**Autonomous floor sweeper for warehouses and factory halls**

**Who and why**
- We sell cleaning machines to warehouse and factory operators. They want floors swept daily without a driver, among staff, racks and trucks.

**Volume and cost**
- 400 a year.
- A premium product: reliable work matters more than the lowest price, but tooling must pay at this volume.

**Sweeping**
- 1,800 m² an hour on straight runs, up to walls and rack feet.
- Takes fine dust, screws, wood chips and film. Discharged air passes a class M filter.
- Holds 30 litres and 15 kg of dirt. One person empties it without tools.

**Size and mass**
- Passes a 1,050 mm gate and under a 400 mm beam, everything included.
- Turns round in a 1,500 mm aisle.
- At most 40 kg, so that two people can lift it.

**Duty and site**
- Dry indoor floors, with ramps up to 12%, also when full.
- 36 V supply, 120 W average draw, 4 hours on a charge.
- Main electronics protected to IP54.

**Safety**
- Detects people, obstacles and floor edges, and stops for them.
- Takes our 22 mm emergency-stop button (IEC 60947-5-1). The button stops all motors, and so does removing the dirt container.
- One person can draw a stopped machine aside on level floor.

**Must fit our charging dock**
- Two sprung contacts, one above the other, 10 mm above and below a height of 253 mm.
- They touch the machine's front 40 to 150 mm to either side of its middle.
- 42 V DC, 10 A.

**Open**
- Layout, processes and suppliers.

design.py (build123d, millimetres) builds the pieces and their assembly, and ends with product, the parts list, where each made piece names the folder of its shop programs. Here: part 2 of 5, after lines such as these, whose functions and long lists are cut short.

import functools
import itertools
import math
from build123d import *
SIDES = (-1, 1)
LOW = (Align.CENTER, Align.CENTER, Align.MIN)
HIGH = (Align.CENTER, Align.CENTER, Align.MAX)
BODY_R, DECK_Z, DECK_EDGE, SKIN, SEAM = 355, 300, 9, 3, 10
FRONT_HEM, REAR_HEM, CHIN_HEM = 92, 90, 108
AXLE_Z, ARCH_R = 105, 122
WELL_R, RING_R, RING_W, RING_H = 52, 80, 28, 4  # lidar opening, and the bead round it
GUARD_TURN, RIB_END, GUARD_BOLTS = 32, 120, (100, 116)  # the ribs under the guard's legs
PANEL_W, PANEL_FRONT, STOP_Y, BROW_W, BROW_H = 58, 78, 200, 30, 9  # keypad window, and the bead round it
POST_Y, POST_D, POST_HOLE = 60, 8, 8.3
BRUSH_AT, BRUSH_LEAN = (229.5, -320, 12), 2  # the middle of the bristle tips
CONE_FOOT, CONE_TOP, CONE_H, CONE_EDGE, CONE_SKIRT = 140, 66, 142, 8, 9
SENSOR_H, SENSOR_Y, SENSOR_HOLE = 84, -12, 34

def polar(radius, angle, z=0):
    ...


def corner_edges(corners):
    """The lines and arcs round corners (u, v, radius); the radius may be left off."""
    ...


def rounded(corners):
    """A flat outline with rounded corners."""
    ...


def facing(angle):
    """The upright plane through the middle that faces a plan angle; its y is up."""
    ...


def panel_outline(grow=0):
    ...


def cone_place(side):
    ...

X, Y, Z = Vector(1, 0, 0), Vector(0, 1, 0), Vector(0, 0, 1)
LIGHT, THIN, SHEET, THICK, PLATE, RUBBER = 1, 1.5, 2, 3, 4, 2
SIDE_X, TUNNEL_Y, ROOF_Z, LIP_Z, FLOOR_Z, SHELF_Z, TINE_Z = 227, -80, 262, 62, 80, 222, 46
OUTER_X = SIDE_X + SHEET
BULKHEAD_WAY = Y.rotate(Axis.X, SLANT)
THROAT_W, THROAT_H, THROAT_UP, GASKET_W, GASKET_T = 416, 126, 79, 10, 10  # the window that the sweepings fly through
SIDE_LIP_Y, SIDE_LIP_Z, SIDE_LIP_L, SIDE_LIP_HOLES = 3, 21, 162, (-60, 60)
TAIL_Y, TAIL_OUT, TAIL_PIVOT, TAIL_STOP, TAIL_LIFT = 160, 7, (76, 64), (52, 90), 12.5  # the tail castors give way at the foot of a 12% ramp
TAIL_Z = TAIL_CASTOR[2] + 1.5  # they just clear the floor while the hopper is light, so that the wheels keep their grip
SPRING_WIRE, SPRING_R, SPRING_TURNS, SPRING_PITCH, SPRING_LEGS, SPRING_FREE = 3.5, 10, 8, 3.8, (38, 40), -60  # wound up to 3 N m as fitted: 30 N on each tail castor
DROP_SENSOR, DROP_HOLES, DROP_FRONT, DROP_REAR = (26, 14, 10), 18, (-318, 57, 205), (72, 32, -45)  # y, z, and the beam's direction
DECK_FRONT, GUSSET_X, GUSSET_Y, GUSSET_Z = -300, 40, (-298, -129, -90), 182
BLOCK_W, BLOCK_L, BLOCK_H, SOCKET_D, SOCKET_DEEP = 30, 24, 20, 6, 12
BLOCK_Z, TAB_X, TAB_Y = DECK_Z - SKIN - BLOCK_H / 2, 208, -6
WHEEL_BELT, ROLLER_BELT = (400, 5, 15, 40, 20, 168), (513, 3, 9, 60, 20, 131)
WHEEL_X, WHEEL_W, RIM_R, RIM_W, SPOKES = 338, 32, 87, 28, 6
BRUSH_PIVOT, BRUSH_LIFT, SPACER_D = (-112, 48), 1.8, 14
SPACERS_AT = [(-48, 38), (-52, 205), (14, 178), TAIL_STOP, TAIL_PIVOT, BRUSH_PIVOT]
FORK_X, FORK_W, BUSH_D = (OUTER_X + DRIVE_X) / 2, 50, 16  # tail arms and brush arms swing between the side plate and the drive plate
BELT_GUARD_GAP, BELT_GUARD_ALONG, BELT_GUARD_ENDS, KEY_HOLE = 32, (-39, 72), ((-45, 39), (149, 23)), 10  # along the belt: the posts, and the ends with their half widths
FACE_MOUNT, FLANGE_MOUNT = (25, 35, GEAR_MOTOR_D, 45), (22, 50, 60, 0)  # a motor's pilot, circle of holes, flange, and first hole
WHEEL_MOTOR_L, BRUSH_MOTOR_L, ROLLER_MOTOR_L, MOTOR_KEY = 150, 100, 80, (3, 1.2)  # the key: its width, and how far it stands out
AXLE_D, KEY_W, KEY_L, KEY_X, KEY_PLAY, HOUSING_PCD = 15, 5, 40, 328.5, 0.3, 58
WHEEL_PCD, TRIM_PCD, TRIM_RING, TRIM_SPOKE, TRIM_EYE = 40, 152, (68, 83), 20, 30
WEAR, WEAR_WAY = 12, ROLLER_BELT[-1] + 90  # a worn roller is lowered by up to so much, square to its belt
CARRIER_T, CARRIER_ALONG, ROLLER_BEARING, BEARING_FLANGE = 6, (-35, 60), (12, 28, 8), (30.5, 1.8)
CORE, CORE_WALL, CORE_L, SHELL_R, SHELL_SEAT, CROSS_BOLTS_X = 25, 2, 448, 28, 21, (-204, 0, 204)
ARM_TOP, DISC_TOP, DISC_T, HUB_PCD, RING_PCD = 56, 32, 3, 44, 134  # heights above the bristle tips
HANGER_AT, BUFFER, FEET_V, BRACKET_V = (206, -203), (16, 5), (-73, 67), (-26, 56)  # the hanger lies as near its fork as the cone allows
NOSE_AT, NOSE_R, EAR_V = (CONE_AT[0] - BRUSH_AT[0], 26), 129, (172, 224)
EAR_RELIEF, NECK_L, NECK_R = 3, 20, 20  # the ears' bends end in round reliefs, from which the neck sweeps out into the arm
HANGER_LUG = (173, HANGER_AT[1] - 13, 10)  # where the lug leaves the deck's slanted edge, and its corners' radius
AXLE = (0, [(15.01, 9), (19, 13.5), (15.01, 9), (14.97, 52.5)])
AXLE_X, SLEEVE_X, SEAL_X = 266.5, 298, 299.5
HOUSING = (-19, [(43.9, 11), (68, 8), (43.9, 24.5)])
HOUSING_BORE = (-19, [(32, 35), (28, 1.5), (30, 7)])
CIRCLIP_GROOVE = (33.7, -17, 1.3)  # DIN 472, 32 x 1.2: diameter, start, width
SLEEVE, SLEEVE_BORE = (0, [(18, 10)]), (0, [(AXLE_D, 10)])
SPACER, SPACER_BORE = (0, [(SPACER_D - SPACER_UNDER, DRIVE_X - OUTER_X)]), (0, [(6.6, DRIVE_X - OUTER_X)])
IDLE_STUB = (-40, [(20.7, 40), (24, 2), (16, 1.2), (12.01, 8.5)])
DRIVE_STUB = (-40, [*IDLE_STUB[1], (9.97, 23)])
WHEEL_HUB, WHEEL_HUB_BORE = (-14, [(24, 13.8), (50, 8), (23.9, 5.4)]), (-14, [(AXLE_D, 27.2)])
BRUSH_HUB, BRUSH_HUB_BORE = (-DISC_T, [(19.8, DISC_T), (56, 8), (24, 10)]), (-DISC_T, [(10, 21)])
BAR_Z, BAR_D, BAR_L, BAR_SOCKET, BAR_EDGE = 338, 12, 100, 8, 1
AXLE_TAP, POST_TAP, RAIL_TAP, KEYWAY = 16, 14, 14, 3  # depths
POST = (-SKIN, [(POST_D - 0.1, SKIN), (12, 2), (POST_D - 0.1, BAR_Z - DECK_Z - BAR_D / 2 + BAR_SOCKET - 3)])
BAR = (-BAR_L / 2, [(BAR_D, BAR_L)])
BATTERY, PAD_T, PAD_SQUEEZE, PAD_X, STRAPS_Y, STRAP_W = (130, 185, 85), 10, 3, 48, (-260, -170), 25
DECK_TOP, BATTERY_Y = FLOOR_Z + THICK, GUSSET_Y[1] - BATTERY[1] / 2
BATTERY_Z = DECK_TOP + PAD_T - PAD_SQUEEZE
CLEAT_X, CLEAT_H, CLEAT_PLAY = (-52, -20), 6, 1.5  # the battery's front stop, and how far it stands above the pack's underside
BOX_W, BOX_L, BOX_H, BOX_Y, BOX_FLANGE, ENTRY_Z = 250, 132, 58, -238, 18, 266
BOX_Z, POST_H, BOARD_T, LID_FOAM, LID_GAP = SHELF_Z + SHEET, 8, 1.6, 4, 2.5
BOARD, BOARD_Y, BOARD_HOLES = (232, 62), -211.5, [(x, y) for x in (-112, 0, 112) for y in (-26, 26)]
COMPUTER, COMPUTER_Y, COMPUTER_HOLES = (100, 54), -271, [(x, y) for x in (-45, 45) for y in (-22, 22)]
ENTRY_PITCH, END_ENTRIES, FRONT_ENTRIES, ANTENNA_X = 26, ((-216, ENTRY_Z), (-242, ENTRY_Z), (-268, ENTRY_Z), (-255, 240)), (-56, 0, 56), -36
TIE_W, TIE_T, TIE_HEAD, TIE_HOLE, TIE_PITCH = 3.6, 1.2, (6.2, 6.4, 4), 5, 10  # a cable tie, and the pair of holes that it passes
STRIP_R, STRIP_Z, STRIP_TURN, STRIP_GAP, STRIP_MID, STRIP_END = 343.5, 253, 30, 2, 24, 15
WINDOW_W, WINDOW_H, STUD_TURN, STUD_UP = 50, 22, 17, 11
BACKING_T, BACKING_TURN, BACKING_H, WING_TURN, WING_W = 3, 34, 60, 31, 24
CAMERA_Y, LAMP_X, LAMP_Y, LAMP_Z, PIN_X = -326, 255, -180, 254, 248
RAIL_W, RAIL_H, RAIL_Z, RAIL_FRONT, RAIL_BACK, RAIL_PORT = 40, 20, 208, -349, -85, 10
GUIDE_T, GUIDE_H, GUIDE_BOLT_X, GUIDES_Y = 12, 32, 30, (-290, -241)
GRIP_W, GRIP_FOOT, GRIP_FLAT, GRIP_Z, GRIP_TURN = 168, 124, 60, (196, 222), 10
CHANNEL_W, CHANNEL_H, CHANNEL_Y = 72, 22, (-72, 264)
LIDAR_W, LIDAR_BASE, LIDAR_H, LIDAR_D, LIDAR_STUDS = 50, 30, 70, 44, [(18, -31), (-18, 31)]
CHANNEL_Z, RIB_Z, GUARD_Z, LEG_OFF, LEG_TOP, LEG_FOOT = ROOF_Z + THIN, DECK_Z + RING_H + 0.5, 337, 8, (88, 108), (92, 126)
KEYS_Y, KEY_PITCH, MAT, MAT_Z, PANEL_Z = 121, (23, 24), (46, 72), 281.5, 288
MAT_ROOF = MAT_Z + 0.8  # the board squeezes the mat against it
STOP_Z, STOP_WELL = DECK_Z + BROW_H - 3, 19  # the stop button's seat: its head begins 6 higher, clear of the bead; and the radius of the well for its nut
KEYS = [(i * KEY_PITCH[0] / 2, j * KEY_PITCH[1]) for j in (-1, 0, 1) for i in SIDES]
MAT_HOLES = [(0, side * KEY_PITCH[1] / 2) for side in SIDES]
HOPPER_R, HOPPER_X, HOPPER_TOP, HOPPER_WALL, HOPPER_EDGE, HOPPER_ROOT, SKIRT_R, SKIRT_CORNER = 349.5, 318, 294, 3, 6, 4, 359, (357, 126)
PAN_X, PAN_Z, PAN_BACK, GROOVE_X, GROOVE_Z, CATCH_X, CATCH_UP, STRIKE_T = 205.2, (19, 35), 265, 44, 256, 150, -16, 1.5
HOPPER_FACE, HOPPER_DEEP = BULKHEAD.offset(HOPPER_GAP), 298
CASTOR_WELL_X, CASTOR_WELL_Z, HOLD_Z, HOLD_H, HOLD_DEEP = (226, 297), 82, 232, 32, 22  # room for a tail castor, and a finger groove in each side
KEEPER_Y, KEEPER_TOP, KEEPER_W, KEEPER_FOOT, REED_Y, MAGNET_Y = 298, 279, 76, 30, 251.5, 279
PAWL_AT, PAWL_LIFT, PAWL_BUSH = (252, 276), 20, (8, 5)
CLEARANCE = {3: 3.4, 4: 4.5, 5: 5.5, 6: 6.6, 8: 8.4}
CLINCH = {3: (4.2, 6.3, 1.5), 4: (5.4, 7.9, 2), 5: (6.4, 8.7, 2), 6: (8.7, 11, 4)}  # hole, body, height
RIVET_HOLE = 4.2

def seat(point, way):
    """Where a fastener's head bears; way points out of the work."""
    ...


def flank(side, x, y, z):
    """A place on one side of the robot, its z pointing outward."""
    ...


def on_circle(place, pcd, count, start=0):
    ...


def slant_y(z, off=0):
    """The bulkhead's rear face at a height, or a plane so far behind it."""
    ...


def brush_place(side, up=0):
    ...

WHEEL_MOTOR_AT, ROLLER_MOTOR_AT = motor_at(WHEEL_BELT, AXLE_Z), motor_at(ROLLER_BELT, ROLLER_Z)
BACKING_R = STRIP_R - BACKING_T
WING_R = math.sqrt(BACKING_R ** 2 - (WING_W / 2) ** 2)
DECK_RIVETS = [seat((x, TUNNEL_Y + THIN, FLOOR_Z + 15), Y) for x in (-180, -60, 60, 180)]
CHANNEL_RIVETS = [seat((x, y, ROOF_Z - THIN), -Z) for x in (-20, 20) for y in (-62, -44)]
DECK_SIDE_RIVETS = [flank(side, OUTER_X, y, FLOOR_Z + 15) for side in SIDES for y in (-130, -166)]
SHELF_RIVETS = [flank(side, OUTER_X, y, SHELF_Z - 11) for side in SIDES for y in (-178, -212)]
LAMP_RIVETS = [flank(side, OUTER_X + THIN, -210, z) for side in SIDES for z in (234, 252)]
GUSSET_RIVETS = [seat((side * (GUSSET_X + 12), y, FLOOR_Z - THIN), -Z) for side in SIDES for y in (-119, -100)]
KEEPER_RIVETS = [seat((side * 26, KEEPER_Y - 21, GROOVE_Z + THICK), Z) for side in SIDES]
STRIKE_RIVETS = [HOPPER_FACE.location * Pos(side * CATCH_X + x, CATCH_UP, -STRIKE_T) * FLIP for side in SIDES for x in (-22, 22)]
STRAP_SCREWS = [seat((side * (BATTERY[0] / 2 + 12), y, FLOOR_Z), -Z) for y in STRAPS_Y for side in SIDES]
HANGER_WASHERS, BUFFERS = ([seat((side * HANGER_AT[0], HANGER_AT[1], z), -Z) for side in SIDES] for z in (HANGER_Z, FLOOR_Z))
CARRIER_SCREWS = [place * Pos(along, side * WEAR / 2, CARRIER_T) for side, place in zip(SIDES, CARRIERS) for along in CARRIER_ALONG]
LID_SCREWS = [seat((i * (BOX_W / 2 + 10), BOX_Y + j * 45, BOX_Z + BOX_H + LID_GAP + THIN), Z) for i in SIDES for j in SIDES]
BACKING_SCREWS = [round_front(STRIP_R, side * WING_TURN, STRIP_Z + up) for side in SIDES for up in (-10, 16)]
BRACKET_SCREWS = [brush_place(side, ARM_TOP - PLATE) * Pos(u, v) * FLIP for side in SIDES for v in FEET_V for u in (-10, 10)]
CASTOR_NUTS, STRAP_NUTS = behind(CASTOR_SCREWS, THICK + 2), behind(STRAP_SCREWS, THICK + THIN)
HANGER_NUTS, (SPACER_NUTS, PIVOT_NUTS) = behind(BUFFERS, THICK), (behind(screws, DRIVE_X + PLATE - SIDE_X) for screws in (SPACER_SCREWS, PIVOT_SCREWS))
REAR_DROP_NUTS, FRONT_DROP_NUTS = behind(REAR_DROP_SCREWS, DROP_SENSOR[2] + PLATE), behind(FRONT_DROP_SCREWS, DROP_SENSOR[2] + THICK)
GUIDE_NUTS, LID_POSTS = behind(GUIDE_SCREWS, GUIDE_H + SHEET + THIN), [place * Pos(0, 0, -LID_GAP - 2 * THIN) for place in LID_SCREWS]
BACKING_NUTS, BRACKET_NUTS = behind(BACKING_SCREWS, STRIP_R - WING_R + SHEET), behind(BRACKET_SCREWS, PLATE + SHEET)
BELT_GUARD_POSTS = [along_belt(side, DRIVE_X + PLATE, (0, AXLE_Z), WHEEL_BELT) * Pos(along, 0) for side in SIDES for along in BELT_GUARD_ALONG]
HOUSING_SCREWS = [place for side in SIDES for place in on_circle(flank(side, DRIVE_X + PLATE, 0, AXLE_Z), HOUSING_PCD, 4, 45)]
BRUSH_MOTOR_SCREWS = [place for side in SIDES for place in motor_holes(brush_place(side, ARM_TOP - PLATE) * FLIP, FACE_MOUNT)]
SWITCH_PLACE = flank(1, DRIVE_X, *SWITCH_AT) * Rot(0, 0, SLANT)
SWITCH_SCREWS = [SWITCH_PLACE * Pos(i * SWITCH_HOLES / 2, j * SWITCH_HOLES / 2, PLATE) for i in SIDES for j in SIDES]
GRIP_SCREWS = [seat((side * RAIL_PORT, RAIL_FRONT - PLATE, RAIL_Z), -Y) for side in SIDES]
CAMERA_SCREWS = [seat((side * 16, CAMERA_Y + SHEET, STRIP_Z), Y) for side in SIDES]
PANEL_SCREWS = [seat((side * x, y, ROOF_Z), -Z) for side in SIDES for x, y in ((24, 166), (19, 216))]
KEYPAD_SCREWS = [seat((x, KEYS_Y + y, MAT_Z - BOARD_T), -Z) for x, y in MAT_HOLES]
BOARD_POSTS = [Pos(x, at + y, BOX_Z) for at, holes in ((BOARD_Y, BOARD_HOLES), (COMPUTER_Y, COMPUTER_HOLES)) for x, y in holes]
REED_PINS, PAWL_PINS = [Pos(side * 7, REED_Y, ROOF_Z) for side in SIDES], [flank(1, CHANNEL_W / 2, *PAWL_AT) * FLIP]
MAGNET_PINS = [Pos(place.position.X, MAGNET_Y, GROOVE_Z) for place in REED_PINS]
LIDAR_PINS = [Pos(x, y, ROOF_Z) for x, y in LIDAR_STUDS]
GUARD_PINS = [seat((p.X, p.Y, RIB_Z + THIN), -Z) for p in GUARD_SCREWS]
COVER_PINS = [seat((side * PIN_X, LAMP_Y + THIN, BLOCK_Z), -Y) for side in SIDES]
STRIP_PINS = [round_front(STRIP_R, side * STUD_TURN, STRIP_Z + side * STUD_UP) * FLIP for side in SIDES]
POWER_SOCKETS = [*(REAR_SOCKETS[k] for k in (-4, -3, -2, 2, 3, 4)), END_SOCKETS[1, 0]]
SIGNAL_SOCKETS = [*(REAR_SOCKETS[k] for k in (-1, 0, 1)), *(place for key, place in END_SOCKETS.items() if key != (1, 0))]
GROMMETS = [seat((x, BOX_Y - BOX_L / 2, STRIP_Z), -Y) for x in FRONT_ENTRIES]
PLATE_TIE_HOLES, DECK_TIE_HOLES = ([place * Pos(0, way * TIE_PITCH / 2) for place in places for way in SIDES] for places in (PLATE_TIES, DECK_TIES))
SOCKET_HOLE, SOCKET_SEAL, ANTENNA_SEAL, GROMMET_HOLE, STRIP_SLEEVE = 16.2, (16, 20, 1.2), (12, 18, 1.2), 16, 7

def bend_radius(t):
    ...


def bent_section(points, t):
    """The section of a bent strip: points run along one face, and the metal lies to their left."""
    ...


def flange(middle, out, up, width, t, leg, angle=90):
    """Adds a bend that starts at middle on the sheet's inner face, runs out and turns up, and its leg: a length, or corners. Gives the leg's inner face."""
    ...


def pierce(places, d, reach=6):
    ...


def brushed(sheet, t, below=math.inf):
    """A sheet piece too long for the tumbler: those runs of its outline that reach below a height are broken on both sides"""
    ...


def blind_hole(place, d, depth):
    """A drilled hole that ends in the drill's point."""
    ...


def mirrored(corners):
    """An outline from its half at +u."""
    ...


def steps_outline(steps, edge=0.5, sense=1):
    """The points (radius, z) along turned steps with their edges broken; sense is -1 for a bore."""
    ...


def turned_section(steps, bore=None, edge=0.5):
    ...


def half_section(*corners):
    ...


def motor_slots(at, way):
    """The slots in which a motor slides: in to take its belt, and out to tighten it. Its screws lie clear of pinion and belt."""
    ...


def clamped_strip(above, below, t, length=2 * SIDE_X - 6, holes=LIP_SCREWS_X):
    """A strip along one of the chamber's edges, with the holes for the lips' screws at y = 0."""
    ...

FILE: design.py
@functools.cache
def make_side_lip():
    return clamped_strip(8, SIDE_LIP_Z - 2, RUBBER, SIDE_LIP_L, SIDE_LIP_HOLES)


@functools.cache
def make_side_strip():
    return clamped_strip(8, 8, THIN, SIDE_LIP_L, SIDE_LIP_HOLES)


def make_deck():
    """Carries battery, castor and gussets, on two lugs the brush arms' hangers, and on its tongue the front drop sensor. Its cleat is the battery's front stop"""
    bend = bend_radius(THICK) + THICK
    half, back, tongue, tip = SIDE_X - bend, TUNNEL_Y - bend, DROP_SENSOR[2] / 2 - bend_radius(THICK), DROP_FRONT[0] - 14
    (outer, inner), cleat = CLEAT_X, BATTERY_Y - BATTERY[1] / 2 - CLEAT_PLAY + bend_radius(THICK)
    lug = lambda side: [(side * x, *HANGER_LUG[1:]) for x in (HANGER_LUG[0], half)]
    with BuildPart() as deck:
        with BuildSketch(Plane.XY.offset(FLOOR_Z)):
            add(rounded([(outer, DECK_FRONT, 8), *lug(-1), (-half, back, 3), (half, back, 3), *lug(1)[::-1], (-outer, DECK_FRONT, 8), (tongue, DECK_FRONT), (tongue, tip), (-16, tip, 4), (-16, DECK_FRONT, 2),
                         (inner, DECK_FRONT, 2), (inner, cleat), (outer, cleat)]))
            for side in SIDES:  # for lightness
                add(rounded([(side * x, y, 8) for x, y in ((96, -104), (196, -104), (196, -178), (150, -182), (96, -245))]), mode=Mode.SUBTRACT)
        extrude(amount=THICK)
        flange((0, back, DECK_TOP), Y, Z, 400, THICK, 16)
        flange(((outer + inner) / 2, cleat, DECK_TOP), -Y, Z, inner - outer, THICK, BATTERY_Z + CLEAT_H - DECK_TOP - bend_radius(THICK))
        flange((tongue, DROP_FRONT[0], FLOOR_Z), X, -Z, 28, THICK, FLOOR_Z - DROP_FRONT[1] + 6)
        for side in SIDES:
            flange((side * half, -148, DECK_TOP), X * side, Z, 56, THICK, 16)
        pierce(DECK_RIVETS + DECK_SIDE_RIVETS + GUSSET_RIVETS, RIVET_HOLE)
        pierce(CASTOR_NUTS + HANGER_NUTS, CLINCH[6][0])
        pierce(FRONT_DROP_NUTS, CLINCH[3][0])
        pierce(STRAP_SCREWS, CLEARANCE[4])
        pierce(DECK_TIE_HOLES, TIE_HOLE)
    return deck.part


@functools.cache
def make_left_gusset():
    """Leads the handle's lift over the battery into the deck, and is the battery's rear stop"""
    (front, knee, back), top, foot = GUSSET_Y, SHELF_Z - 2 * SHEET, DECK_TOP + 2 * SHEET
    with BuildPart() as gusset:
        extrude(Plane.YZ.offset(GUSSET_X) * rounded([(back, foot), (back, top - 20, 6), (back - 20, top, 6), (front, top), (front, top - 20, 6), (knee, GUSSET_Z, 5), (knee, foot)]), SHEET, dir=X)
        flange((GUSSET_X, front + 34, top), Z, -X, 68, SHEET, 14)
        flange((GUSSET_X + SHEET, (knee + back) / 2, foot), -Z, X, back - knee, SHEET, 16)
        pierce(GUSSET_RIVETS, RIVET_HOLE, 8)
        pierce(GUIDE_NUTS, CLEARANCE[4])
    return gusset.part


def make_right_gusset():
    return make_left_gusset().mirror(Plane.YZ)


def turned(steps, bore=None, edge=0.5):
    with BuildPart() as piece:
        revolve(turned_section(steps, bore, edge), Axis.Z)
    return piece.part


STOP_ARM = Vector(TAIL_STOP) - Vector(TAIL_PIVOT)
STOP_TURN = X.get_angle(STOP_ARM)


@functools.cache
def make_tail_arm(seat_d=BUSH_D):
    """Its spring holds it on its stop. A full hopper settles the robot onto the castors, which then bear 10 N m against rearing. It has a castor hole for each side"""
    half, web, (front, back), play = FORK_W / 2 - 2 * SHEET, TAIL_Z, (62, TAIL_Y - 10), 0.2
    low, short = web + 2 * SHEET, math.degrees(play / STOP_ARM.length)
    cheek = [(front, low), (back, low), (back, low + 7, 3), (92, 75, 20), (64, 114, 14), (33, 96, 14)]
    with BuildPart() as arm:
        extrude(Plane.XY.offset(web) * rounded(mirrored([(half, front), (half, TAIL_Y + 6, 4), (half - 8, TAIL_Y + 14, 4)])), SHEET)
        for side in SIDES:
            flange((side * half, (front + back) / 2, web + SHEET), X * side, Z, back - front, SHEET, [(side * ((front + back) / 2 - y), z - low, *rest) for y, z, *rest in cheek])
        with BuildSketch(Plane.YZ):
            with Locations(TAIL_PIVOT):
                Circle(seat_d / 2)
            SlotArc(Edge.make_circle(STOP_ARM.length, Plane.XY.shift_origin(TAIL_PIVOT), STOP_TURN - TAIL_LIFT + short, STOP_TURN - short), SPACER_D + 2 * play)
        extrude(amount=FORK_W, both=True, mode=Mode.SUBTRACT)
        pierce([Pos(side * TAIL_OUT, TAIL_Y, web) for side in SIDES], CLEARANCE[8])
    return arm.part


# The tail spring's first leg lies behind the stop, its second on the arm's web.
SPRING_START = STOP_TURN + 90 - math.degrees(math.asin((SPRING_R + (SPACER_D + SPRING_WIRE) / 2) / STOP_ARM.length))
SPRING_END = 270 - math.degrees((TAIL_PIVOT[1] - SPRING_R - SPRING_WIRE / 2 - TAIL_Z - SHEET) / SPRING_LEGS[1])
SPRING_WRAP = 360 * SPRING_TURNS + SPRING_END - SPRING_START
SPRING_L = SPRING_PITCH * SPRING_WRAP / 360


def spring_path():
    coil = Edge.make_helix(SPRING_PITCH, SPRING_L, SPRING_R)
    return [Edge.make_line(coil @ 0 - Y * SPRING_LEGS[0], coil @ 0), coil, Edge.make_line(coil @ 1, coil @ 1 + Y.rotate(Axis.Z, SPRING_WRAP) * SPRING_LEGS[1])]


@functools.cache
def make_tail_spring():
    first, _, second = spring_path()
    with BuildPart() as spring:
        with BuildSketch(Plane.XZ):
            with Locations((SPRING_R, SPRING_L / 2)):
                RectangleRounded(SPRING_WIRE, SPRING_L + SPRING_WIRE, 1)
        revolve(axis=Axis.Z)
        for leg in (first, second):
            with Locations(Plane(leg @ 0, z_dir=leg % 0)):
                Cylinder(SPRING_WIRE / 2 - 0.01, leg.length, align=LOW)
    return spring.part


@functools.cache
def make_cover_block():
    """Bonded under the front cover: takes an insert or a locating pin"""
    with BuildPart() as block:
        Box(BLOCK_W, BLOCK_H, BLOCK_L, align=HIGH)
        blind_hole(Location(), SOCKET_D, SOCKET_DEEP)
    return block.part


# Wheel drives


@functools.cache
def make_drive_plate():
    """One plate serves both sides; only the left one carries the main switch"""
    holes = lambda places: Locations(*((place.position.Y, place.position.Z) for place in places if place.position.X > 0))
    with BuildPart() as plate:
        with BuildSketch():
            add(rounded([(-127, 34, 8), (-60, 20, 12), (92, 20, 6), (slant_y(80, 3), 80, 40), (slant_y(272, 3), 272, 8), (-26, 272, 12), (-92, 182, 20), (-162, 162, 12), (-162, 112, 12), (-127, 88, 12)]))
            with Locations(*SPACERS_AT):
                Circle(CLEARANCE[6] / 2, mode=Mode.SUBTRACT)
            with Locations((0, AXLE_Z)):
                Circle(HOUSING[1][2][0] / 2 + 0.15, mode=Mode.SUBTRACT)
            for places, d in ((HOUSING_SCREWS, CLEARANCE[5]), (SWITCH_SCREWS, CLEARANCE[4]), (BELT_GUARD_POSTS, 4), (REAR_DROP_NUTS, CLINCH[3][0]), ([*CARRIER_SCREWS, SWITCH_PLACE], KEY_HOLE), (PLATE_TIE_HOLES, TIE_HOLE)):
                with holes(places):
                    Circle(d / 2, mode=Mode.SUBTRACT)
            motor_slots(WHEEL_MOTOR_AT, WHEEL_BELT[-1])
        extrude(amount=PLATE)
    return plate.part


@functools.cache
def make_belt_guard():
    """A tray over both pulleys: keeps fingers and film out of the belt. A key reaches the roller's carrier through it"""
    corners = [Vector(along, side * half) for side in SIDES for along, half in BELT_GUARD_ENDS[::-side]]
    with BuildPart() as guard:
        with BuildSketch():
            Polygon(*corners, align=None)
            Circle(20, mode=Mode.SUBTRACT)
            with Locations(*((along, 0) for along in BELT_GUARD_ALONG)):
                Circle(CLEARANCE[4] / 2, mode=Mode.SUBTRACT)
            with Locations((45, 0)):
                Circle(KEY_HOLE / 2, mode=Mode.SUBTRACT)
        extrude(amount=THIN)
        for a, b in zip(corners, corners[1:] + corners[:1]):
            flange((a + b) / 2, (b - a).cross(Z).normalized(), -Z, (b - a).length - 3, THIN, BELT_GUARD_GAP - 3 - THIN)
    return guard.part


@functools.cache
def make_spacer():
    return turned(SPACER, SPACER_BORE)


@functools.cache
def make_axle_housing():
    """Seats for two 6002 bearings, a DIN 472 circlip and an 18 x 30 x 7 seal"""
    d, start, width = CIRCLIP_GROOVE
    with BuildPart() as housing:
        revolve(turned_section(HOUSING, HOUSING_BORE), Axis.Z)
        with Locations((0, 0, start)):
            Cylinder(d / 2, width, align=LOW, mode=Mode.SUBTRACT)
        with PolarLocations(HOUSING_PCD / 2, 4, 45):
            Hole(2.5)
    return housing.part


@functools.cache
def make_axle():
    """Keyway to DIN 6885, 5 x 3 deep; M6 in the end"""
    with BuildPart() as axle:
        revolve(turned_section(AXLE), Axis.Z)
        with BuildSketch(Plane.YZ.offset(AXLE_D / 2 - KEYWAY)):
            with Locations((0, KEY_X - AXLE_X)):
                SlotOverall(KEY_L, KEY_W, 90)
        extrude(amount=KEY_W, mode=Mode.SUBTRACT)
        with Locations((0, 0, steps_outline(AXLE)[-1][1])):
            Hole(3, AXLE_TAP)
    return axle.part


@functools.cache
def make_seal_sleeve():
    return turned(SLEEVE, SLEEVE_BORE, 0.3)


def keyed_bore(d):
    """Cuts the bore for the axle or a wheel motor's shaft, with its keyway to DIN 6885."""
    width, proud = (KEY_W, KEY_W - KEYWAY) if d == AXLE_D else MOTOR_KEY
    Cylinder(d / 2, 80, mode=Mode.SUBTRACT)
    Box(d / 2 + proud + KEY_PLAY, width, 80, align=(Align.MIN, Align.CENTER, Align.CENTER), mode=Mode.SUBTRACT)


HUB_SEAT, HUB_RECESS, WHEEL_FACE, WHEEL_BOSS, RIM_WEB = 7.8, 26.5, 11, 30, (10, 2.6)
SPOKE_HALF, CHANNEL_HALF = (10.2, 8), (7.2, 5)  # half widths, at the hub and at the rim


@functools.cache
def make_wheel_hub():
    """Takes the key; the wheel is screwed to its flange"""
    with BuildPart() as hub:
        revolve(turned_section(WHEEL_HUB, WHEEL_HUB_BORE), Axis.Z)
        keyed_bore(AXLE_D)
        with PolarLocations(WHEEL_PCD / 2, 3, 60):
            Hole(2.5)
    return hub.part


def spoke_outline(start, end, halves):
    return rounded([(start, -halves[0]), (end, -halves[1]), (end, halves[1]), (start, halves[0])])


@functools.cache
def make_wheel():
    """Each spoke is a channel, open toward the robot. Its corners are rounded with half the wall inside and one wall more outside, and the roots at the rim with a quarter"""
    half, wall, (deep, web) = RIM_W / 2, WHEEL_FACE - HUB_SEAT, RIM_WEB
    root = wall / 2
    with BuildPart() as channel:
        extrude(Plane.XY.offset(-half) * spoke_outline(WHEEL_BOSS - 1, RIM_R - wall - 0.4, CHANNEL_HALF), HUB_SEAT + half, taper=2)
        fillet(edges().filter_by(lambda edge: edge.center().Z > 1 - half), root)
        revolve(Pos(TRIM_PCD / 2, 0) * half_section((0, 0), (2.6, 0), (2.8, HUB_SEAT + 1), (0, HUB_SEAT + 1)), Axis((TRIM_PCD / 2, 0, 0), Z), mode=Mode.SUBTRACT)  # a trim screw's boss
    with BuildPart() as wheel:
        with BuildSketch():
            Circle(WHEEL_BOSS)
            with PolarLocations(0, SPOKES):
                add(spoke_outline(WHEEL_BOSS - wall, RIM_R - 2, SPOKE_HALF))
            fillet(vertices().filter_by(lambda corner: Vector(corner).length < WHEEL_BOSS + 1), root)
        extrude(amount=WHEEL_FACE, taper=3)
        mirror(about=Plane.XY)
        fillet(faces().sort_by(Axis.Z)[-1].edges().filter_by(lambda edge: edge.center().length < RIM_R - deep), root + wall)
        rim = [(RIM_R - 0.4, half), (RIM_R - wall, half), (RIM_R - wall - 0.4, web / 2), (RIM_R - deep, web / 2)]
        revolve(half_section((RIM_R, 0), *rim, *((r, -z) for r, z in reversed(rim))), Axis.Z)
        fillet(creases(wheel.part, True), root / 2)
        extrude(Plane.XY.rotated((180, 0, 0)) * Face(Wire.make_circle(WHEEL_BOSS)), half, taper=3)  # the hub's ring
        revolve(half_section((0, -half), (HUB_RECESS, -half), (HUB_RECESS - 0.35, HUB_SEAT, root), (12, HUB_SEAT), (12.05, WHEEL_FACE), (0, WHEEL_FACE)), Axis.Z, mode=Mode.SUBTRACT)
        with PolarLocations(0, SPOKES):
            add(channel.part, mode=Mode.SUBTRACT)
        with Locations(*on_circle(Pos(0, 0, 2), TRIM_PCD, SPOKES)):
            Cylinder(1.15, WHEEL_FACE, align=LOW, mode=Mode.SUBTRACT)
        with PolarLocations(WHEEL_PCD / 2, 3, 60):
            Hole(CLEARANCE[5] / 2)
    return wheel.part

@functools.cache
def make_wheel_trim():
    """The flat face of spokes and ring; it also spreads the load of the hub's screws."""
    with BuildPart() as trim:
        with BuildSketch():
            Circle(TRIM_RING[1])
            Circle(TRIM_RING[0], mode=Mode.SUBTRACT)
            Circle(TRIM_EYE)
            with PolarLocations(TRIM_PCD / 4, SPOKES):
                Rectangle(TRIM_PCD / 2, TRIM_SPOKE)
            fillet(vertices().filter_by(lambda corner: TRIM_EYE - 1 < Vector(corner).length < TRIM_RING[0] + 1), 3)
            Circle(12.1, mode=Mode.SUBTRACT)
            with PolarLocations(WHEEL_PCD / 2, 3, 60):
                Circle(CLEARANCE[5] / 2, mode=Mode.SUBTRACT)
            with PolarLocations(TRIM_PCD / 2, SPOKES):
                Circle(CLEARANCE[3] / 2, mode=Mode.SUBTRACT)
        extrude(amount=SHEET)
    return trim.part


@functools.cache
def make_tyre():
    half, rim = WHEEL_W / 2, RIM_W / 2
    side = [(RIM_R - 0.4, rim), (RIM_R + 2, half - 1, 2), (95, half - 1, 1), (96, half, 1), (AXLE_Z, half, 6)]
    with BuildPart() as tyre:
        revolve(half_section((RIM_R, 0), *side, *((r, -z, *rest) for r, z, *rest in reversed(side))), Axis.Z)
    return tyre.part


# Roller


def make_roller_core():
    with BuildPart() as core:
        with BuildSketch(Plane.YZ):
            Rectangle(CORE, CORE)
            Rectangle(CORE - 2 * CORE_WALL, CORE - 2 * CORE_WALL, mode=Mode.SUBTRACT)
        extrude(amount=CORE_L / 2, both=True)
        pierce([Pos(x, 0) for x in CROSS_BOLTS_X], CLEARANCE[5], CORE)
    return core.part


STUB_CROSS, STUB_FLAT = CROSS_BOLTS_X[-1] - CORE_L / 2, (24, 4.5)  # the flat: where it starts, and how far from the axis


def roller_stub(steps):
    """Plugs the core, and runs in a flanged 6001 bearing"""
    with BuildPart() as stub:
        revolve(turned_section(steps), Axis.Z)
        pierce([seat((0, 0, STUB_CROSS), Y)], CLEARANCE[5], CORE)
        with Locations((STUB_FLAT[1], 0, STUB_FLAT[0])):
            Box(5, 12, 20, align=(Align.MIN, Align.CENTER, Align.MIN), mode=Mode.SUBTRACT)
    return stub.part


def make_drive_stub():
    return roller_stub(DRIVE_STUB)


def make_idle_stub():
    return roller_stub(IDLE_STUB)


def carrier_blank():
    (low, high), end = CARRIER_ALONG, WEAR / 2 + 8
    side = [(low - 8, end, 8), (-8, 30, 20), (8, 30, 20), (high + 8, end, 8)]
    with BuildPart() as blank:
        with BuildSketch():
            add(rounded([*side, *((u, -v, r) for u, v, r in reversed(side))]))
            with Locations((low, 0), (high, 0)):
                SlotCenterToCenter(WEAR, CLEARANCE[5], 90, mode=Mode.SUBTRACT)
        extrude(amount=CARRIER_T)
    return blank.part


@functools.cache
def make_bearing_carrier():
    """Screwed on from outside; it slides in its slots as the roller wears"""
    with BuildPart() as carrier:
        add(carrier_blank())
        Hole(ROLLER_BEARING[1] / 2)
    return carrier.part


# Side brushes


@functools.cache
def make_left_brush_arm(seat_d=BUSH_D):
    """Hangs on a screw that sets the brush's pressure, and floats up from it. Its nose lies just inside the cone, and takes a knock"""
    local, middle, half = brush_place(1, ARM_TOP).inverse(), FORK_X - BRUSH_AT[0], FORK_W / 2 - PLATE - bend_radius(PLATE)
    (front, back), pivot, hanger = EAR_V, local * flank(1, FORK_X, *BRUSH_PIVOT), (local * HANGER_WASHERS[1]).position
    nose = lambda turn, radius=NOSE_R: tuple(polar(radius, turn) + Vector(NOSE_AT))[:2]
    neck = [(half, back), (half, front), (half - EAR_RELIEF, front, EAR_RELIEF), (half - EAR_RELIEF, front - NECK_L, NECK_R)]
    root = lambda side: [(middle + side * u, *rest) for u, *rest in neck]
    reach, drop = (back - front) / 2, -pivot.position.Z - PLATE - bend_radius(PLATE) + 14
    with BuildPart() as arm:
        with BuildSketch(Plane.XY.offset(-PLATE)):
            add(rounded([*root(-1), (hanger.X - 14, hanger.Y + 12, 10), (hanger.X - 14, 60, 40),
                         (*nose(-75, 1.1 * NOSE_R), 1), nose(-45, 1.5 * NOSE_R), nose(45, 1.5 * NOSE_R), (*nose(85, 1.1 * NOSE_R), 1), (middle + 32, 70, 40), *root(1)[::-1]]))
            with BuildSketch(mode=Mode.PRIVATE) as beyond:
                with Locations(NOSE_AT):
                    Rectangle(4 * NOSE_R, 2 * NOSE_R, align=(Align.CENTER, Align.MAX))
                    Circle(NOSE_R, mode=Mode.SUBTRACT)
            add(beyond.sketch, mode=Mode.SUBTRACT)
            for window in ([(-34, 30), nose(-70, NOSE_R - 14), nose(-38, NOSE_R - 14), nose(-6, NOSE_R - 14)], [(34, 30), nose(76, NOSE_R - 14), nose(54, NOSE_R - 14), (34, -62)]):
                add(rounded([(*corner, 6) for corner in window]), mode=Mode.SUBTRACT)
        extrude(amount=PLATE)
        for side in SIDES:
            ear = [(reach, 0), (reach, drop, 13), (reach - 28, drop, 13), (-reach, 0)]
            flange((middle + side * half, front + reach, -PLATE), X * side, -Z, 2 * reach, PLATE, [(side * u, *rest) for u, *rest in ear])
        pierce([pivot], seat_d, FORK_W)
        pierce([Pos(hanger)], 8.5)
        pierce([local * place for place in BRUSH_MOTOR_SCREWS[4:] + BRACKET_SCREWS[4:]], CLEARANCE[4])
        pierce([Location()], FACE_MOUNT[0] + 0.2)
    return arm.part


def make_right_brush_arm(seat_d=BUSH_D):
    return make_left_brush_arm(seat_d).mirror(Plane.YZ)


@functools.cache
def make_cone_bracket():
    """Stands over the motor, and is bonded under the cone's top"""
    top = Plane(brush_place(1, ARM_TOP).inverse() * cone_place(1) * Pos(0, 0, CONE_H - SKIN))
    height = lambda v: top.origin.Z - (v - top.origin.Y) * top.z_dir.Y / top.z_dir.Z - SHEET / top.z_dir.Z
    front, back = BRACKET_V[0] + SHEET, BRACKET_V[1] - SHEET
    with BuildPart() as bracket:
        extrude(Plane.YZ * bent_section([(FEET_V[0] - 8, 0), (FEET_V[0] + 13, 0), (front, height(front)), (back, height(back)), (back, 0), (FEET_V[1] + 8, 0)], SHEET), 22, both=True)
        pierce([brush_place(1, ARM_TOP).inverse() * place for place in BRACKET_NUTS[4:]], CLINCH[4][0])
    return bracket.part


HUB_SET = 13  # the set screw, above the disc


@functools.cache
def make_brush_hub():
    with BuildPart() as hub:
        revolve(turned_section(BRUSH_HUB, BRUSH_HUB_BORE), Axis.Z)
        with PolarLocations(HUB_PCD / 2, 3, 60):
            Hole(2.5)
        with Locations(seat((0, 0, HUB_SET), X)):
            Cylinder(2.5, 14, align=LOW, mode=Mode.SUBTRACT)
    return hub.part


@functools.cache
def make_brush_disc():
    with BuildPart() as disc:
        with BuildSketch():
            Circle(RING_PCD / 2 + 8)
            Circle(BRUSH_HUB[1][0][0] / 2 + 0.15, mode=Mode.SUBTRACT)
            with PolarLocations(HUB_PCD / 2, 3, 60):
                Circle(CLEARANCE[5] / 2, mode=Mode.SUBTRACT)
            with PolarLocations(RING_PCD / 2, 3):
                Circle(1.95, mode=Mode.SUBTRACT)
            with PolarLocations(43, 9):  # dirt falls through
                Circle(11, mode=Mode.SUBTRACT)
        extrude(amount=-DISC_T)
    return disc.part


@functools.cache
def make_sensor_cup():
    """The round recess in a cone's flank; its rim follows the slope."""
    with BuildPart() as cup:
        revolve(half_section((8.15, -3), (SENSOR_HOLE / 2 - 0.15, -3), (SENSOR_HOLE / 2 - 0.15, 36), (14.5, 36), (14.5, 0, 2), (8.15, 0)), Axis.Z)
        split(bisect_by=Plane((0, 0, 19.5), z_dir=Z.rotate(Axis.Y, 29.5)), keep=Keep.BOTTOM)
    return cup.part


# Battery and electrical box


@functools.cache
def make_battery_pad():
    with BuildPart() as pad:
        with BuildSketch():
            RectangleRounded(STRAP_W, STRAPS_Y[1] - STRAPS_Y[0] + 2 * STRAP_W, 4)
        extrude(amount=PAD_T)
    return pad.part


@functools.cache
def make_battery_strap():
    """The battery is charged in place. With the front cover off and the straps unscrewed, it lifts over the deck's cleat and comes out forward"""
    half, top = BATTERY[0] / 2 + 0.5, BATTERY_Z + BATTERY[2] - DECK_TOP
    with BuildPart() as strap:
        extrude(Plane.XZ * bent_section([(-half - 20, 0), (-half, 0), (-half, top), (half, top), (half, 0), (half + 20, 0)], THIN), STRAP_W / 2, both=True)
        pierce([Pos(place.position.X, 0) for place in STRAP_NUTS[:2]], CLINCH[4][0])
    return strap.part


def make_shelf():
    """Carries the electrical box, the handle's guides, the camera and the charging strips"""
    half, front = SIDE_X - 2 * SHEET, CAMERA_Y + 2 * SHEET
    wing = [polar(WING_R - 2 * SHEET, WING_TURN) + polar(way * WING_W / 2, WING_TURN + 90) for way in (1, -1)]
    with BuildPart() as shelf:
        extrude(Plane.XY.offset(SHELF_Z) * rounded(mirrored([(half, -164, 3), (half, -226, 3), *((p.X, p.Y) for p in wing), (98, front, 20)])), SHEET)
        flange((0, front, BOX_Z), -Y, Z, 52, SHEET, STRIP_Z - BOX_Z + 10)
        for side in SIDES:
            flange((side * half, -195, SHELF_Z), X * side, -Z, 52, SHEET, 16)
            flange(polar(WING_R - 2 * SHEET, side * WING_TURN, BOX_Z), polar(1, side * WING_TURN), Z, WING_W, SHEET, STRIP_Z - BOX_Z + 23)
        pierce(SHELF_RIVETS, RIVET_HOLE, 5)
        pierce(GUIDE_NUTS, CLEARANCE[4])
        pierce(BACKING_NUTS, CLINCH[4][0])
        pierce(CAMERA_SCREWS, CLEARANCE[3])
        pierce([seat((0, CAMERA_Y, STRIP_Z), Y)], 12)
    return shelf.part


def make_electrical_box():
    """The slits at its corners are closed with sealant"""
    half_w, half_l, floor = BOX_W / 2 - 2 * THIN, BOX_L / 2 - 2 * THIN, BOX_Z + THIN
    wall = BOX_H - 2 * THIN
    with BuildPart() as box:
        with Locations((0, BOX_Y, BOX_Z)):
            Box(2 * half_w, 2 * half_l, THIN, align=LOW)
        for side in SIDES:
            flange((0, BOX_Y + side * half_l, floor), Y * side, Z, 2 * half_w, THIN, mirrored([(half_w, 0), (BOX_W / 2, 2 * THIN), (BOX_W / 2, wall)]))
            end = flange((side * half_w, BOX_Y, floor), X * side, Z, 2 * half_l, THIN, mirrored([(half_l, 0), (half_l + 1, 2 * THIN), (half_l + 1, wall - 2 * THIN)]))
            flange(end.from_local_coords((0, wall - 2 * THIN, -THIN)), Z, X * side, 2 * half_l + 2, THIN, BOX_FLANGE - THIN)
        pierce(GUIDE_NUTS, CLINCH[4][0], 3)
        pierce(LID_POSTS, LID_POST_D, 3)
        pierce(BOARD_POSTS, CLINCH[3][0], 3)
        pierce(POWER_SOCKETS + SIGNAL_SOCKETS, SOCKET_HOLE, 3)
        pierce(GROMMETS, GROMMET_HOLE, 3)
    return box.part


LID_W, LID_L, LID_POST_D = BOX_W + 2 * BOX_FLANGE, BOX_L + 6, 7.1


def make_box_gasket():
    with BuildPart() as gasket:
        with BuildSketch():
            RectangleRounded(LID_W, LID_L, 3)
            RectangleRounded(BOX_W - 10, BOX_L - 10, 3, mode=Mode.SUBTRACT)
        extrude(amount=LID_FOAM)
        pierce([Pos(place.position.X, place.position.Y - BOX_Y) for place in LID_SCREWS], 8)
    return gasket.part


def make_box_lid():
    with BuildPart() as lid:
        with BuildSketch():
            RectangleRounded(LID_W, LID_L, 3)
        extrude(amount=THIN)
        for side in SIDES:
            flange((0, side * LID_L / 2, 0), Y * side, -Z, BOX_W, THIN, 8)
        pierce([Pos(place.position.X, place.position.Y - BOX_Y) for place in LID_SCREWS], CLEARANCE[4])
        pierce([Pos(ANTENNA_X, COMPUTER_Y - BOX_Y)], 12.2)
    return lid.part


def bare_board(size, holes, d, t=BOARD_T):
    with BuildPart() as board:
        with BuildSketch():
            RectangleRounded(*size, 2)
            with Locations(*holes):
                Circle(d / 2, mode=Mode.SUBTRACT)
        extrude(amount=t)
    return board.part


def make_control_board():
    return bare_board(BOARD, BOARD_HOLES, 3.2)


def make_keypad_board():
    return bare_board(MAT, MAT_HOLES, 2.7)


# Front


def strip_outline():
    """The upper charging strip as seen from the front, about the window's middle."""
    reach = STRIP_R * math.sin(math.radians(STRIP_TURN)) + 1
    crown = Edge.make_three_point_arc((-reach, STRIP_END), (0, STRIP_MID), (reach, STRIP_END))
    foot = [(reach, STRIP_END), (reach, STRIP_GAP / 2), (WINDOW_W / 2, STRIP_GAP / 2), (WINDOW_W / 2, WINDOW_H / 2, 6)]
    return Face(Wire([crown, *corner_edges(mirrored(foot))[:-1]]))


def charging_strip_as_cut():
    with BuildPart() as strip:
        revolve(facing(90 - STRIP_TURN) * rounded([(-STRIP_R, 0), (-STRIP_R - THIN, 0), (-STRIP_R - THIN, 30), (-STRIP_R, 30)]), Axis.Z, 2 * STRIP_TURN)
        extrude(Plane.XZ * strip_outline(), BODY_R, dir=-Y, mode=Mode.INTERSECT)
    return strip.part


@functools.cache
def make_charging_strip():
    return brushed(charging_strip_as_cut(), THIN)


def make_strip_backing():
    """Insulates the strips, and is the black of the slot."""
    half = BACKING_H / 2
    with BuildPart() as backing:
        revolve(facing(90 - BACKING_TURN) * rounded([(-BACKING_R, -half), (-STRIP_R, -half), (-STRIP_R, half), (-BACKING_R, half)]), Axis.Z, 2 * BACKING_TURN)
        with BuildSketch(Plane.XZ):
            RectangleRounded(WINDOW_W, WINDOW_H, 6)
        extrude(amount=BODY_R, mode=Mode.SUBTRACT)
        pierce([Pos(0, 0, -STRIP_Z) * place for place in BACKING_SCREWS], CLEARANCE[4])
        pierce([Pos(0, 0, -STRIP_Z) * place for place in STRIP_PINS], STRIP_SLEEVE + 0.4)
    return backing.part


@functools.cache
def make_left_lamp_bracket():
    """The black wall behind a lamp; its pin locates the front cover."""
    low, high, edge = 224, BLOCK_Z + 8, OUTER_X + 2 * THIN
    with BuildPart() as bracket:
        extrude(Plane.XZ.offset(-LAMP_Y) * rounded([(edge, low), (286, low, 4), (290, high - 12, 4), (282, high, 4), (edge, high)]), THIN, dir=Y)
        flange((edge, LAMP_Y, (low + high) / 2), -X, -Y, high - low, THIN, 60)
        pierce(LAMP_RIVETS, RIVET_HOLE)
        pierce(COVER_PINS, 5)
        pierce([seat((LAMP_X, LAMP_Y, LAMP_Z), Y)], 12.2)
    return bracket.part


def make_right_lamp_bracket():
    return make_left_lamp_bracket().mirror(Plane.YZ)


def rail_outline():
    """Slotted profile 20 x 40, slot 6: a quarter, mirrored twice."""
    slot = [(3.1, 0), (3.1, 1.8), (5.5, 1.8), (5.5, 3.4), (2.8, 6.1)]
    top = [(RAIL_PORT + way * u, RAIL_H / 2 - v) for way, points in ((-1, slot), (1, slot[::-1])) for u, v in points]
    quarter = [*top, (RAIL_W / 2 - 1, RAIL_H / 2), (RAIL_W / 2, RAIL_H / 2 - 1), *((RAIL_W / 2 - v, u) for u, v in slot)]
    return mirrored([*quarter, *((u, -v) for u, v in reversed(quarter))])


RAIL_HOLLOW = mirrored([(2.6, -8.2), (2.6, -5.4), (5.4, -2.6), (5.4, 2.6), (2.6, 5.4), (2.6, 8.2)])


def make_handle_rail():
    length = RAIL_BACK - RAIL_FRONT
    with BuildPart() as rail:
        extrude(rounded(rail_outline()), length)
        extrude(rounded(RAIL_HOLLOW), length, mode=Mode.SUBTRACT)
        with GridLocations(2 * RAIL_PORT, 0, 2, 1):
            Hole(2.1)
        pierce([Pos(side * RAIL_PORT, 0, z) for side in SIDES for z in (0, length)], 5, RAIL_TAP)
    return rail.part


def guide_outline():
    with BuildPart() as guide:
        with BuildSketch():
            add(rounded(mirrored([(GUSSET_X - 2.5, -GUIDE_H, 2), (GUSSET_X - 2.5, -SHEET, 1), (GUSSET_X - 16.5, -SHEET), (GUSSET_X - 16.5, 0)])))  # the gussets lie on its shoulders
            with Locations((0, RAIL_Z - SHELF_Z)):
                RectangleRounded(RAIL_W + 0.5, RAIL_H + 0.5, 1, mode=Mode.SUBTRACT)
        extrude(amount=GUIDE_T / 2, both=True)
    return guide.part


@functools.cache
def make_handle_guide():
    with BuildPart() as guide:
        add(guide_outline())
        pierce([seat((side * GUIDE_BOLT_X, 0, 0), Y) for side in SIDES], CLEARANCE[4], GUIDE_H)
    return guide.part


def make_handle_stop():
    """Meets the guide when the handle is out, and its magnet when it is in"""
    with BuildPart() as stop:
        with BuildSketch():
            RectangleRounded(RAIL_W + 12, RAIL_H + 4, 3)
            with GridLocations(2 * RAIL_PORT, 0, 2, 1):
                Circle(CLEARANCE[5] / 2, mode=Mode.SUBTRACT)
        extrude(amount=SHEET)
    return stop.part


def make_grip_plate():
    low, high = GRIP_Z
    half = (high - low) / 2
    with BuildPart() as grip:
        with Locations((0, RAIL_FRONT - PLATE / 2, low + half)):
            Box(GRIP_FLAT, PLATE, 2 * half)
        for side in SIDES:
            wing = [(side * half, 0), (side * half, (GRIP_FOOT - GRIP_FLAT) / 2, 6), (-side * half, (GRIP_W - GRIP_FLAT) / 2, 2), (-side * half, 0)]
            flange((side * GRIP_FLAT / 2, RAIL_FRONT, low + half), X * side, Y, 2 * half, PLATE, [(-u, *rest) for u, *rest in wing], GRIP_TURN)
        pierce(GRIP_SCREWS, CLEARANCE[5])
    return grip.part


# Top


def make_top_channel():
    """Carries lidar, keypad, the hopper's pawl and its switch"""
    half = CHANNEL_W / 2
    with BuildPart() as channel:
        extrude(Plane.XZ.offset(-CHANNEL_Y[0]) * bent_section([(-half, ROOF_Z + CHANNEL_H), (-half, ROOF_Z), (half, ROOF_Z), (half, ROOF_Z + CHANNEL_H)], THIN), CHANNEL_Y[1] - CHANNEL_Y[0], dir=Y)
        pierce(CHANNEL_RIVETS, RIVET_HOLE)
        pierce(LIDAR_PINS + REED_PINS, 3)
        pierce(PAWL_PINS, 4)
        pierce(PANEL_SCREWS, 3.9)
    return channel.part


def make_lidar_collar():
    with BuildPart() as collar:
        with BuildSketch():
            Circle(WELL_R - 1.5)
            Circle(LIDAR_D / 2 + 0.2, mode=Mode.SUBTRACT)
        extrude(amount=SKIN)
    return collar.part


def make_lidar_guard():
    """The legs stand edge-on to the beam."""
    drop, grow = GUARD_Z - RIB_Z - 3 * THIN, [r - sum(LEG_TOP) / 2 for r in (*LEG_TOP, *LEG_FOOT)]
    on_leg = lambda radius, side=1: polar(radius, side * GUARD_TURN, GUARD_Z) - polar(LEG_OFF + THIN, side * (GUARD_TURN + 90))
    inner, outer = (tuple(on_leg(radius))[:2] for radius in LEG_TOP)
    with BuildPart() as guard:
        extrude(Plane.XY.offset(GUARD_Z) * rounded(mirrored([(22, -24), (27, -66, 10), inner, outer, (38, -103, 3), (26, -88, 6)])), THIN)
        flange((0, -24, GUARD_Z + THIN), Y, Z, 44, THIN, mirrored([(22, 0), (16, 50, 10)]), 10)
        for side in SIDES:
            out = polar(1, side * (GUARD_TURN + 90))
            leg = flange(on_leg(sum(LEG_TOP) / 2, side), out, -Z, LEG_TOP[1] - LEG_TOP[0], THIN, [(-side * grow[k], drop * (k > 1)) for k in (0, 1, 3, 2)])
            flange(leg.from_local_coords((-side * (grow[2] + grow[3]) / 2, drop, -THIN)), -Z, out, LEG_FOOT[1] - LEG_FOOT[0], THIN, 2 * LEG_OFF - 2 * THIN)
        pierce(GUARD_PINS, 3)
    return guard.part


def make_keypad_housing():
    """Its collar locates the rear cover, which lies on its shoulder."""
    with BuildPart() as housing:
        extrude(Plane.XY.offset(CHANNEL_Z) * panel_outline(3.5), DECK_Z - SKIN - CHANNEL_Z)
        extrude(Plane.XY.offset(DECK_Z - SKIN) * panel_outline(-0.3), SKIN + RING_H)
        extrude(Plane.XY.offset(PANEL_Z) * panel_outline(-2.5), 20, mode=Mode.SUBTRACT)
        extrude(Plane.XY.offset(CHANNEL_Z) * panel_outline(0.5), MAT_ROOF - CHANNEL_Z, mode=Mode.SUBTRACT)
        with Locations((0, STOP_Y, STOP_Z)):  # the stop button's boss
            Cylinder(PANEL_W / 2 - 1.5, STOP_Z - PANEL_Z + 1, align=HIGH)
        with Locations((0, STOP_Y, STOP_Z - PANEL_Z + MAT_ROOF)):  # room for its nut and a socket spanner
            Cylinder(STOP_WELL, STOP_Z - PANEL_Z + 1, align=HIGH, mode=Mode.SUBTRACT)
        with Locations(*(place * Pos(0, 0, -THIN) for place in PANEL_SCREWS)):
            Cylinder(4.5, MAT_ROOF - CHANNEL_Z, align=HIGH)
            with Locations((0, 0, 0)):
                Cylinder(1.4, 14, align=HIGH, mode=Mode.SUBTRACT)
        with Locations(*((x, KEYS_Y + y, MAT_Z) for x, y in KEYS)):
            Cylinder(9.5, 3.5, align=LOW, mode=Mode.SUBTRACT)
            Cylinder(7.9, 10, align=LOW, mode=Mode.SUBTRACT)
        with Locations(*((x, KEYS_Y + y, MAT_Z) for x, y in MAT_HOLES)):  # the board is screwed up against these, through the mat
            Cylinder(2.5, MAT_ROOF - MAT_Z, align=LOW)
        pierce(KEYPAD_SCREWS, 1.7, 7)
        pierce([Pos(0, STOP_Y, STOP_Z)], 22.3)  # IEC 60947-5-1, D22
        with Locations((0, PANEL_FRONT - 2, CHANNEL_Z)):  # cable ways
            Box(30, 8, 14, align=LOW, mode=Mode.SUBTRACT)
        with Locations((0, STOP_Y + PANEL_W / 2, CHANNEL_Z)):
            Box(10, 12, 9, align=LOW, mode=Mode.SUBTRACT)
    return housing.part


def make_keymat():
    with BuildPart() as key:
        revolve(half_section((0, 0.5), (9, 0.5), (9, 1), (7.5, 2.8), (7.3, 8, 1.5), (0, 8)), Axis.Z)
    with BuildPart() as hollow:
        revolve(half_section((0, 0), (8.8, 0), (6.8, 2.4), (2, 2.4), (1.8, 1.8), (0, 1.8)), Axis.Z)
    with BuildPart() as mat:
        add(bare_board(MAT, MAT_HOLES, 5.2, 1))
        with Locations(*KEYS):
            add(key.part)
            add(hollow.part, mode=Mode.SUBTRACT)
    return mat.part


def make_handle_post():
    with BuildPart() as post:
        revolve(turned_section(POST), Axis.Z)
        pierce([Pos(0, 0, POST[0])], 5, POST_TAP)
        with Locations((0, 0, steps_outline(POST)[-1][1])):  # centre hole
            Cone(0, 1.5, 1.5, align=HIGH, mode=Mode.SUBTRACT)
    return post.part


def make_handle_foot():
    """Bonded under the rear cover; the post stands on it"""
    with BuildPart() as foot:
        with BuildSketch():
            SlotArc(CenterArc((0, 0), POST_Y, 40, 100), 14)
            with Locations((0, POST_Y)):
                Circle(CLEARANCE[5] / 2, mode=Mode.SUBTRACT)
        extrude(amount=-THICK)
    return foot.part


def make_handle_bar():
    with BuildPart() as bar:
        revolve(turned_section(BAR, edge=BAR_EDGE), Axis.Z)
        blind_hole(seat((0, -BAR_D / 2, 0), -Y), POST_D, BAR_SOCKET)
    return bar.part


# Hopper


def creases(solid, hollow):
    """The sharp edges of a solid: the hollow ones, or those that stand out."""
    normals = {}
    for face in solid.faces():
        for edge in face.edges():
            normals.setdefault(edge, []).append(face.normal_at(edge @ 0.5))
    return [edge for edge in solid.edges() if normals[edge][0].get_angle(normals[edge][-1]) > 1 and edge.is_interior == hollow]


def hopper_hollows(wall):
    """What the left side loses: the well of a tail castor, and the groove by which the hopper is carried."""
    middle, half, root = sum(CASTOR_WELL_X) / 2, (CASTOR_WELL_X[1] - CASTOR_WELL_X[0]) / 2 + wall, HOPPER_ROOT + wall
    with BuildPart() as hollows:
        with BuildSketch():
            with Locations((middle, TAIL_Y / 2)):
                SlotCenterToCenter(TAIL_Y, 2 * half, 90)
        extrude(amount=CASTOR_WELL_Z + wall)
        fillet(faces().sort_by(Axis.Z)[-1].edges(), root)
        with BuildSketch(Plane.XZ):
            with Locations((BODY_R, HOLD_Z)):
                RectangleRounded(2 * (BODY_R - HOPPER_X + HOLD_DEEP + wall), HOLD_H + 2 * wall, root)
        extrude(amount=-BODY_R)
    return hollows.part


@functools.cache
def hopper_body(wall):
    """The hopper's outside (wall 0), or the room inside it."""
    corner, radius, ledge = Vector(SKIRT_CORNER), SKIRT_R - wall, REAR_HEM - wall
    turn = math.atan2(corner.Y, corner.X) + math.acos(SKIRT_R / corner.length)
    x, y, front = radius * math.cos(turn), radius * math.sin(turn), corner.Y + wall
    tip, side = x + (y - front) * math.tan(turn), HOPPER_X - wall
    with BuildPart() as body:
        with BuildSketch(Plane.XY.offset(TINE_Z + wall)):
            Circle(HOPPER_R - wall)
            Rectangle(2 * side, 2 * BODY_R, mode=Mode.INTERSECT)
        extrude(amount=HOPPER_TOP - TINE_Z - 2 * wall)
        with BuildSketch(Plane.XY.offset(TINE_Z + wall)):
            with BuildLine():
                Polyline((-x, y), (-tip, front), (tip, front), (x, y))
                ThreePointArc((x, y), (0, radius), (-x, y))
            make_face()
        extrude(amount=ledge - TINE_Z - wall)
        low, high, back = PAN_Z[0] + wall, PAN_Z[1] + wall, PAN_BACK - wall  # the pan rises at the slope of the steepest ramp
        extrude(Plane.YZ * rounded([(0, low), (corner.Y + 12, low, 60), (back, high), (back, REAR_HEM - 20), (0, REAR_HEM - 20)]), PAN_X - wall, both=True)
        with Locations((0, 0, GROOVE_Z - wall)):
            Box(2 * (GROOVE_X + wall), 2 * BODY_R, 50, align=LOW, mode=Mode.SUBTRACT)
        add([hopper_hollows(wall), hopper_hollows(wall).mirror(Plane.YZ)], mode=Mode.SUBTRACT)
        split(bisect_by=HOPPER_FACE.offset(wall))
        split(bisect_by=HOPPER_FACE.offset(HOPPER_DEEP - wall), keep=Keep.BOTTOM)  # the flat that it lies on for trimming
        upright = lambda edge: abs(edge.tangent_at().Z) > 0.999 or abs(edge.center().Z - ledge) < 0.001
        fillet([edge for edge in creases(body.part, False) if upright(edge)], HOPPER_EDGE - wall)
        fillet(creases(body.part, True), HOPPER_ROOT + wall)
        fillet(creases(body.part, False), HOPPER_EDGE - wall)
    return body.part


def mouth_outline():
    return HOPPER_FACE * Pos(0, THROAT_UP) * rounded(mirrored([(THROAT_W / 2 - 8, way * (THROAT_H / 2 - 4), 12) for way in SIDES]))


def make_hopper():
    with BuildPart() as hopper:
        add(hopper_body(0))
        add(hopper_body(HOPPER_WALL), mode=Mode.SUBTRACT)
        extrude(mouth_outline(), 2 * HOPPER_WALL, dir=BULKHEAD_WAY, mode=Mode.SUBTRACT)
        pierce(STRIKE_RIVETS + KEEPER_RIVETS, RIVET_HOLE, 8)
    return hopper.part


@functools.cache
def make_strike():
    with BuildPart() as strike:
        with BuildSketch():
            RectangleRounded(60, 24, 4)
            with GridLocations(44, 0, 2, 1):
                Circle(RIVET_HOLE / 2, mode=Mode.SUBTRACT)
        extrude(amount=STRIKE_T)
    return strike.part


def make_keeper():
    """The pawl hooks over it, and it carries the reed switch's magnet. The hopper is lifted by the grooves in its sides"""
    with BuildPart() as keeper:
        heel = KEEPER_Y - bend_radius(THICK) - THICK
        extrude(Plane.XY.offset(GROOVE_Z) * rounded(mirrored([(KEEPER_W / 2, heel), (KEEPER_W / 2, KEEPER_Y - KEEPER_FOOT, 3)])), THICK)
        flange((0, heel, GROOVE_Z + THICK), Y, Z, KEEPER_W, THICK, KEEPER_TOP - GROOVE_Z - THICK - bend_radius(THICK))
        pierce(KEEPER_RIVETS, RIVET_HOLE)
        pierce(MAGNET_PINS, 3)
    return keeper.part

def make_pawl():
    """Rides up on the keeper and drops 8 behind it; the rear cover then keeps it from lifting"""
    hook, belly, over, lift = KEEPER_Y - PAWL_AT[0] + 0.3, CHANNEL_Z + 0.15 - PAWL_AT[1], KEEPER_TOP - PAWL_AT[1], math.radians(PAWL_LIFT)
    tail = (-14, (belly + 14 * math.sin(lift)) / math.cos(lift))  # meets the channel's floor when the pawl is up
    with BuildPart() as pawl:
        with BuildSketch():
            add(rounded([tail, (4, belly), (11, belly, 1), (20, over + 2.5, 6), (hook, over + 2.5, 1), (hook, over - 8, 0.5), (hook + 2, over - 8, 1), (hook + 19, 10, 3), (hook + 19, 17, 3), (-4, 17, 10), (-14, 2, 6)]))
            Circle(PAWL_BUSH[0] / 2 + 0.15, mode=Mode.SUBTRACT)
        extrude(amount=PLATE)
    return pawl.part


# Bought parts

BUTTON = {3: (5.7, 1.65, 2), 4: (7.6, 2.2, 2.5), 5: (9.5, 2.75, 3), 6: (10.5, 3.3, 4)}  # ISO 7380: head, height, key
CAP = {4: (7, 4, 3), 5: (8.5, 5, 4), 6: (10, 6, 5)}  # ISO 4762
PAN = {2.2: (4, 1.6), 2.9: (5.5, 2.4), 3.5: (6.6, 2.9)}
NUT = {3: (5.5, 2.4), 4: (7, 3.2), 5: (8, 4.7), 6: (10, 5.2), 8: (13, 6.8), 12: (15, 3), 16: (19, 3), 22: (27, 5)}
NYLOC = {3: 4, 4: 5, 5: 6.2, 8: 9.2}  # ISO 10511: height


def key_socket(across, top, deep):
    extrude(Plane.XY.offset(top) * rounded([tuple((X * (across / math.sqrt(3))).rotate(Axis.Z, 60 * k))[:2] for k in range(6)]), deep, dir=-Z, mode=Mode.SUBTRACT)


@functools.cache
def make_button_screw(d, length):
    head, height, key = BUTTON[d]
    with BuildPart() as screw:
        revolve(half_section((0, -length), (d / 2, -length), (d / 2, 0), (head / 2, 0), (head / 2, 0.2 * height), (0.36 * head, height, height), (0, height)), Axis.Z)
        key_socket(key, height, 0.6 * height)
    return screw.part


@functools.cache
def make_cap_screw(d, length):
    head, height, key = CAP[d]
    with BuildPart() as screw:
        Cylinder(head / 2, height, align=LOW)
        Cylinder(d / 2, length, align=HIGH)
        key_socket(key, height, 0.6 * height)
    return screw.part


@functools.cache
def make_tapping_screw(d, length):
    head, height = PAN[d]
    with BuildPart() as screw:
        revolve(half_section((0, -length), (d / 2, d / 2 - length), (d / 2, 0), (head / 2, 0), (head / 2, height, 0.6 * height), (0, height)), Axis.Z)
    return screw.part


@functools.cache
def make_set_screw(d, length):
    with BuildPart() as screw:
        revolve(half_section((0, -length), (0.38 * d, -length), (d / 2, 0.12 * d - length), (d / 2, 0), (0, 0)), Axis.Z)
        key_socket(d / 2, 0, 2)
    return screw.part


@functools.cache
def make_nut(d, across=None, height=None):
    """Nuts, and hexagon standoffs."""
    with BuildPart() as nut:
        with BuildSketch():
            RegularPolygon((across or NUT[d][0]) / 2, 6, major_radius=False)
            Circle(d / 2, mode=Mode.SUBTRACT)
        extrude(amount=height or NUT[d][1])
    return nut.part


@functools.cache
def make_lock_nut(d):
    with BuildPart() as nut:
        add(make_nut(d))
        Cylinder(0.45 * NUT[d][0], NYLOC[d], align=LOW)
        Hole(d / 2)
    return nut.part
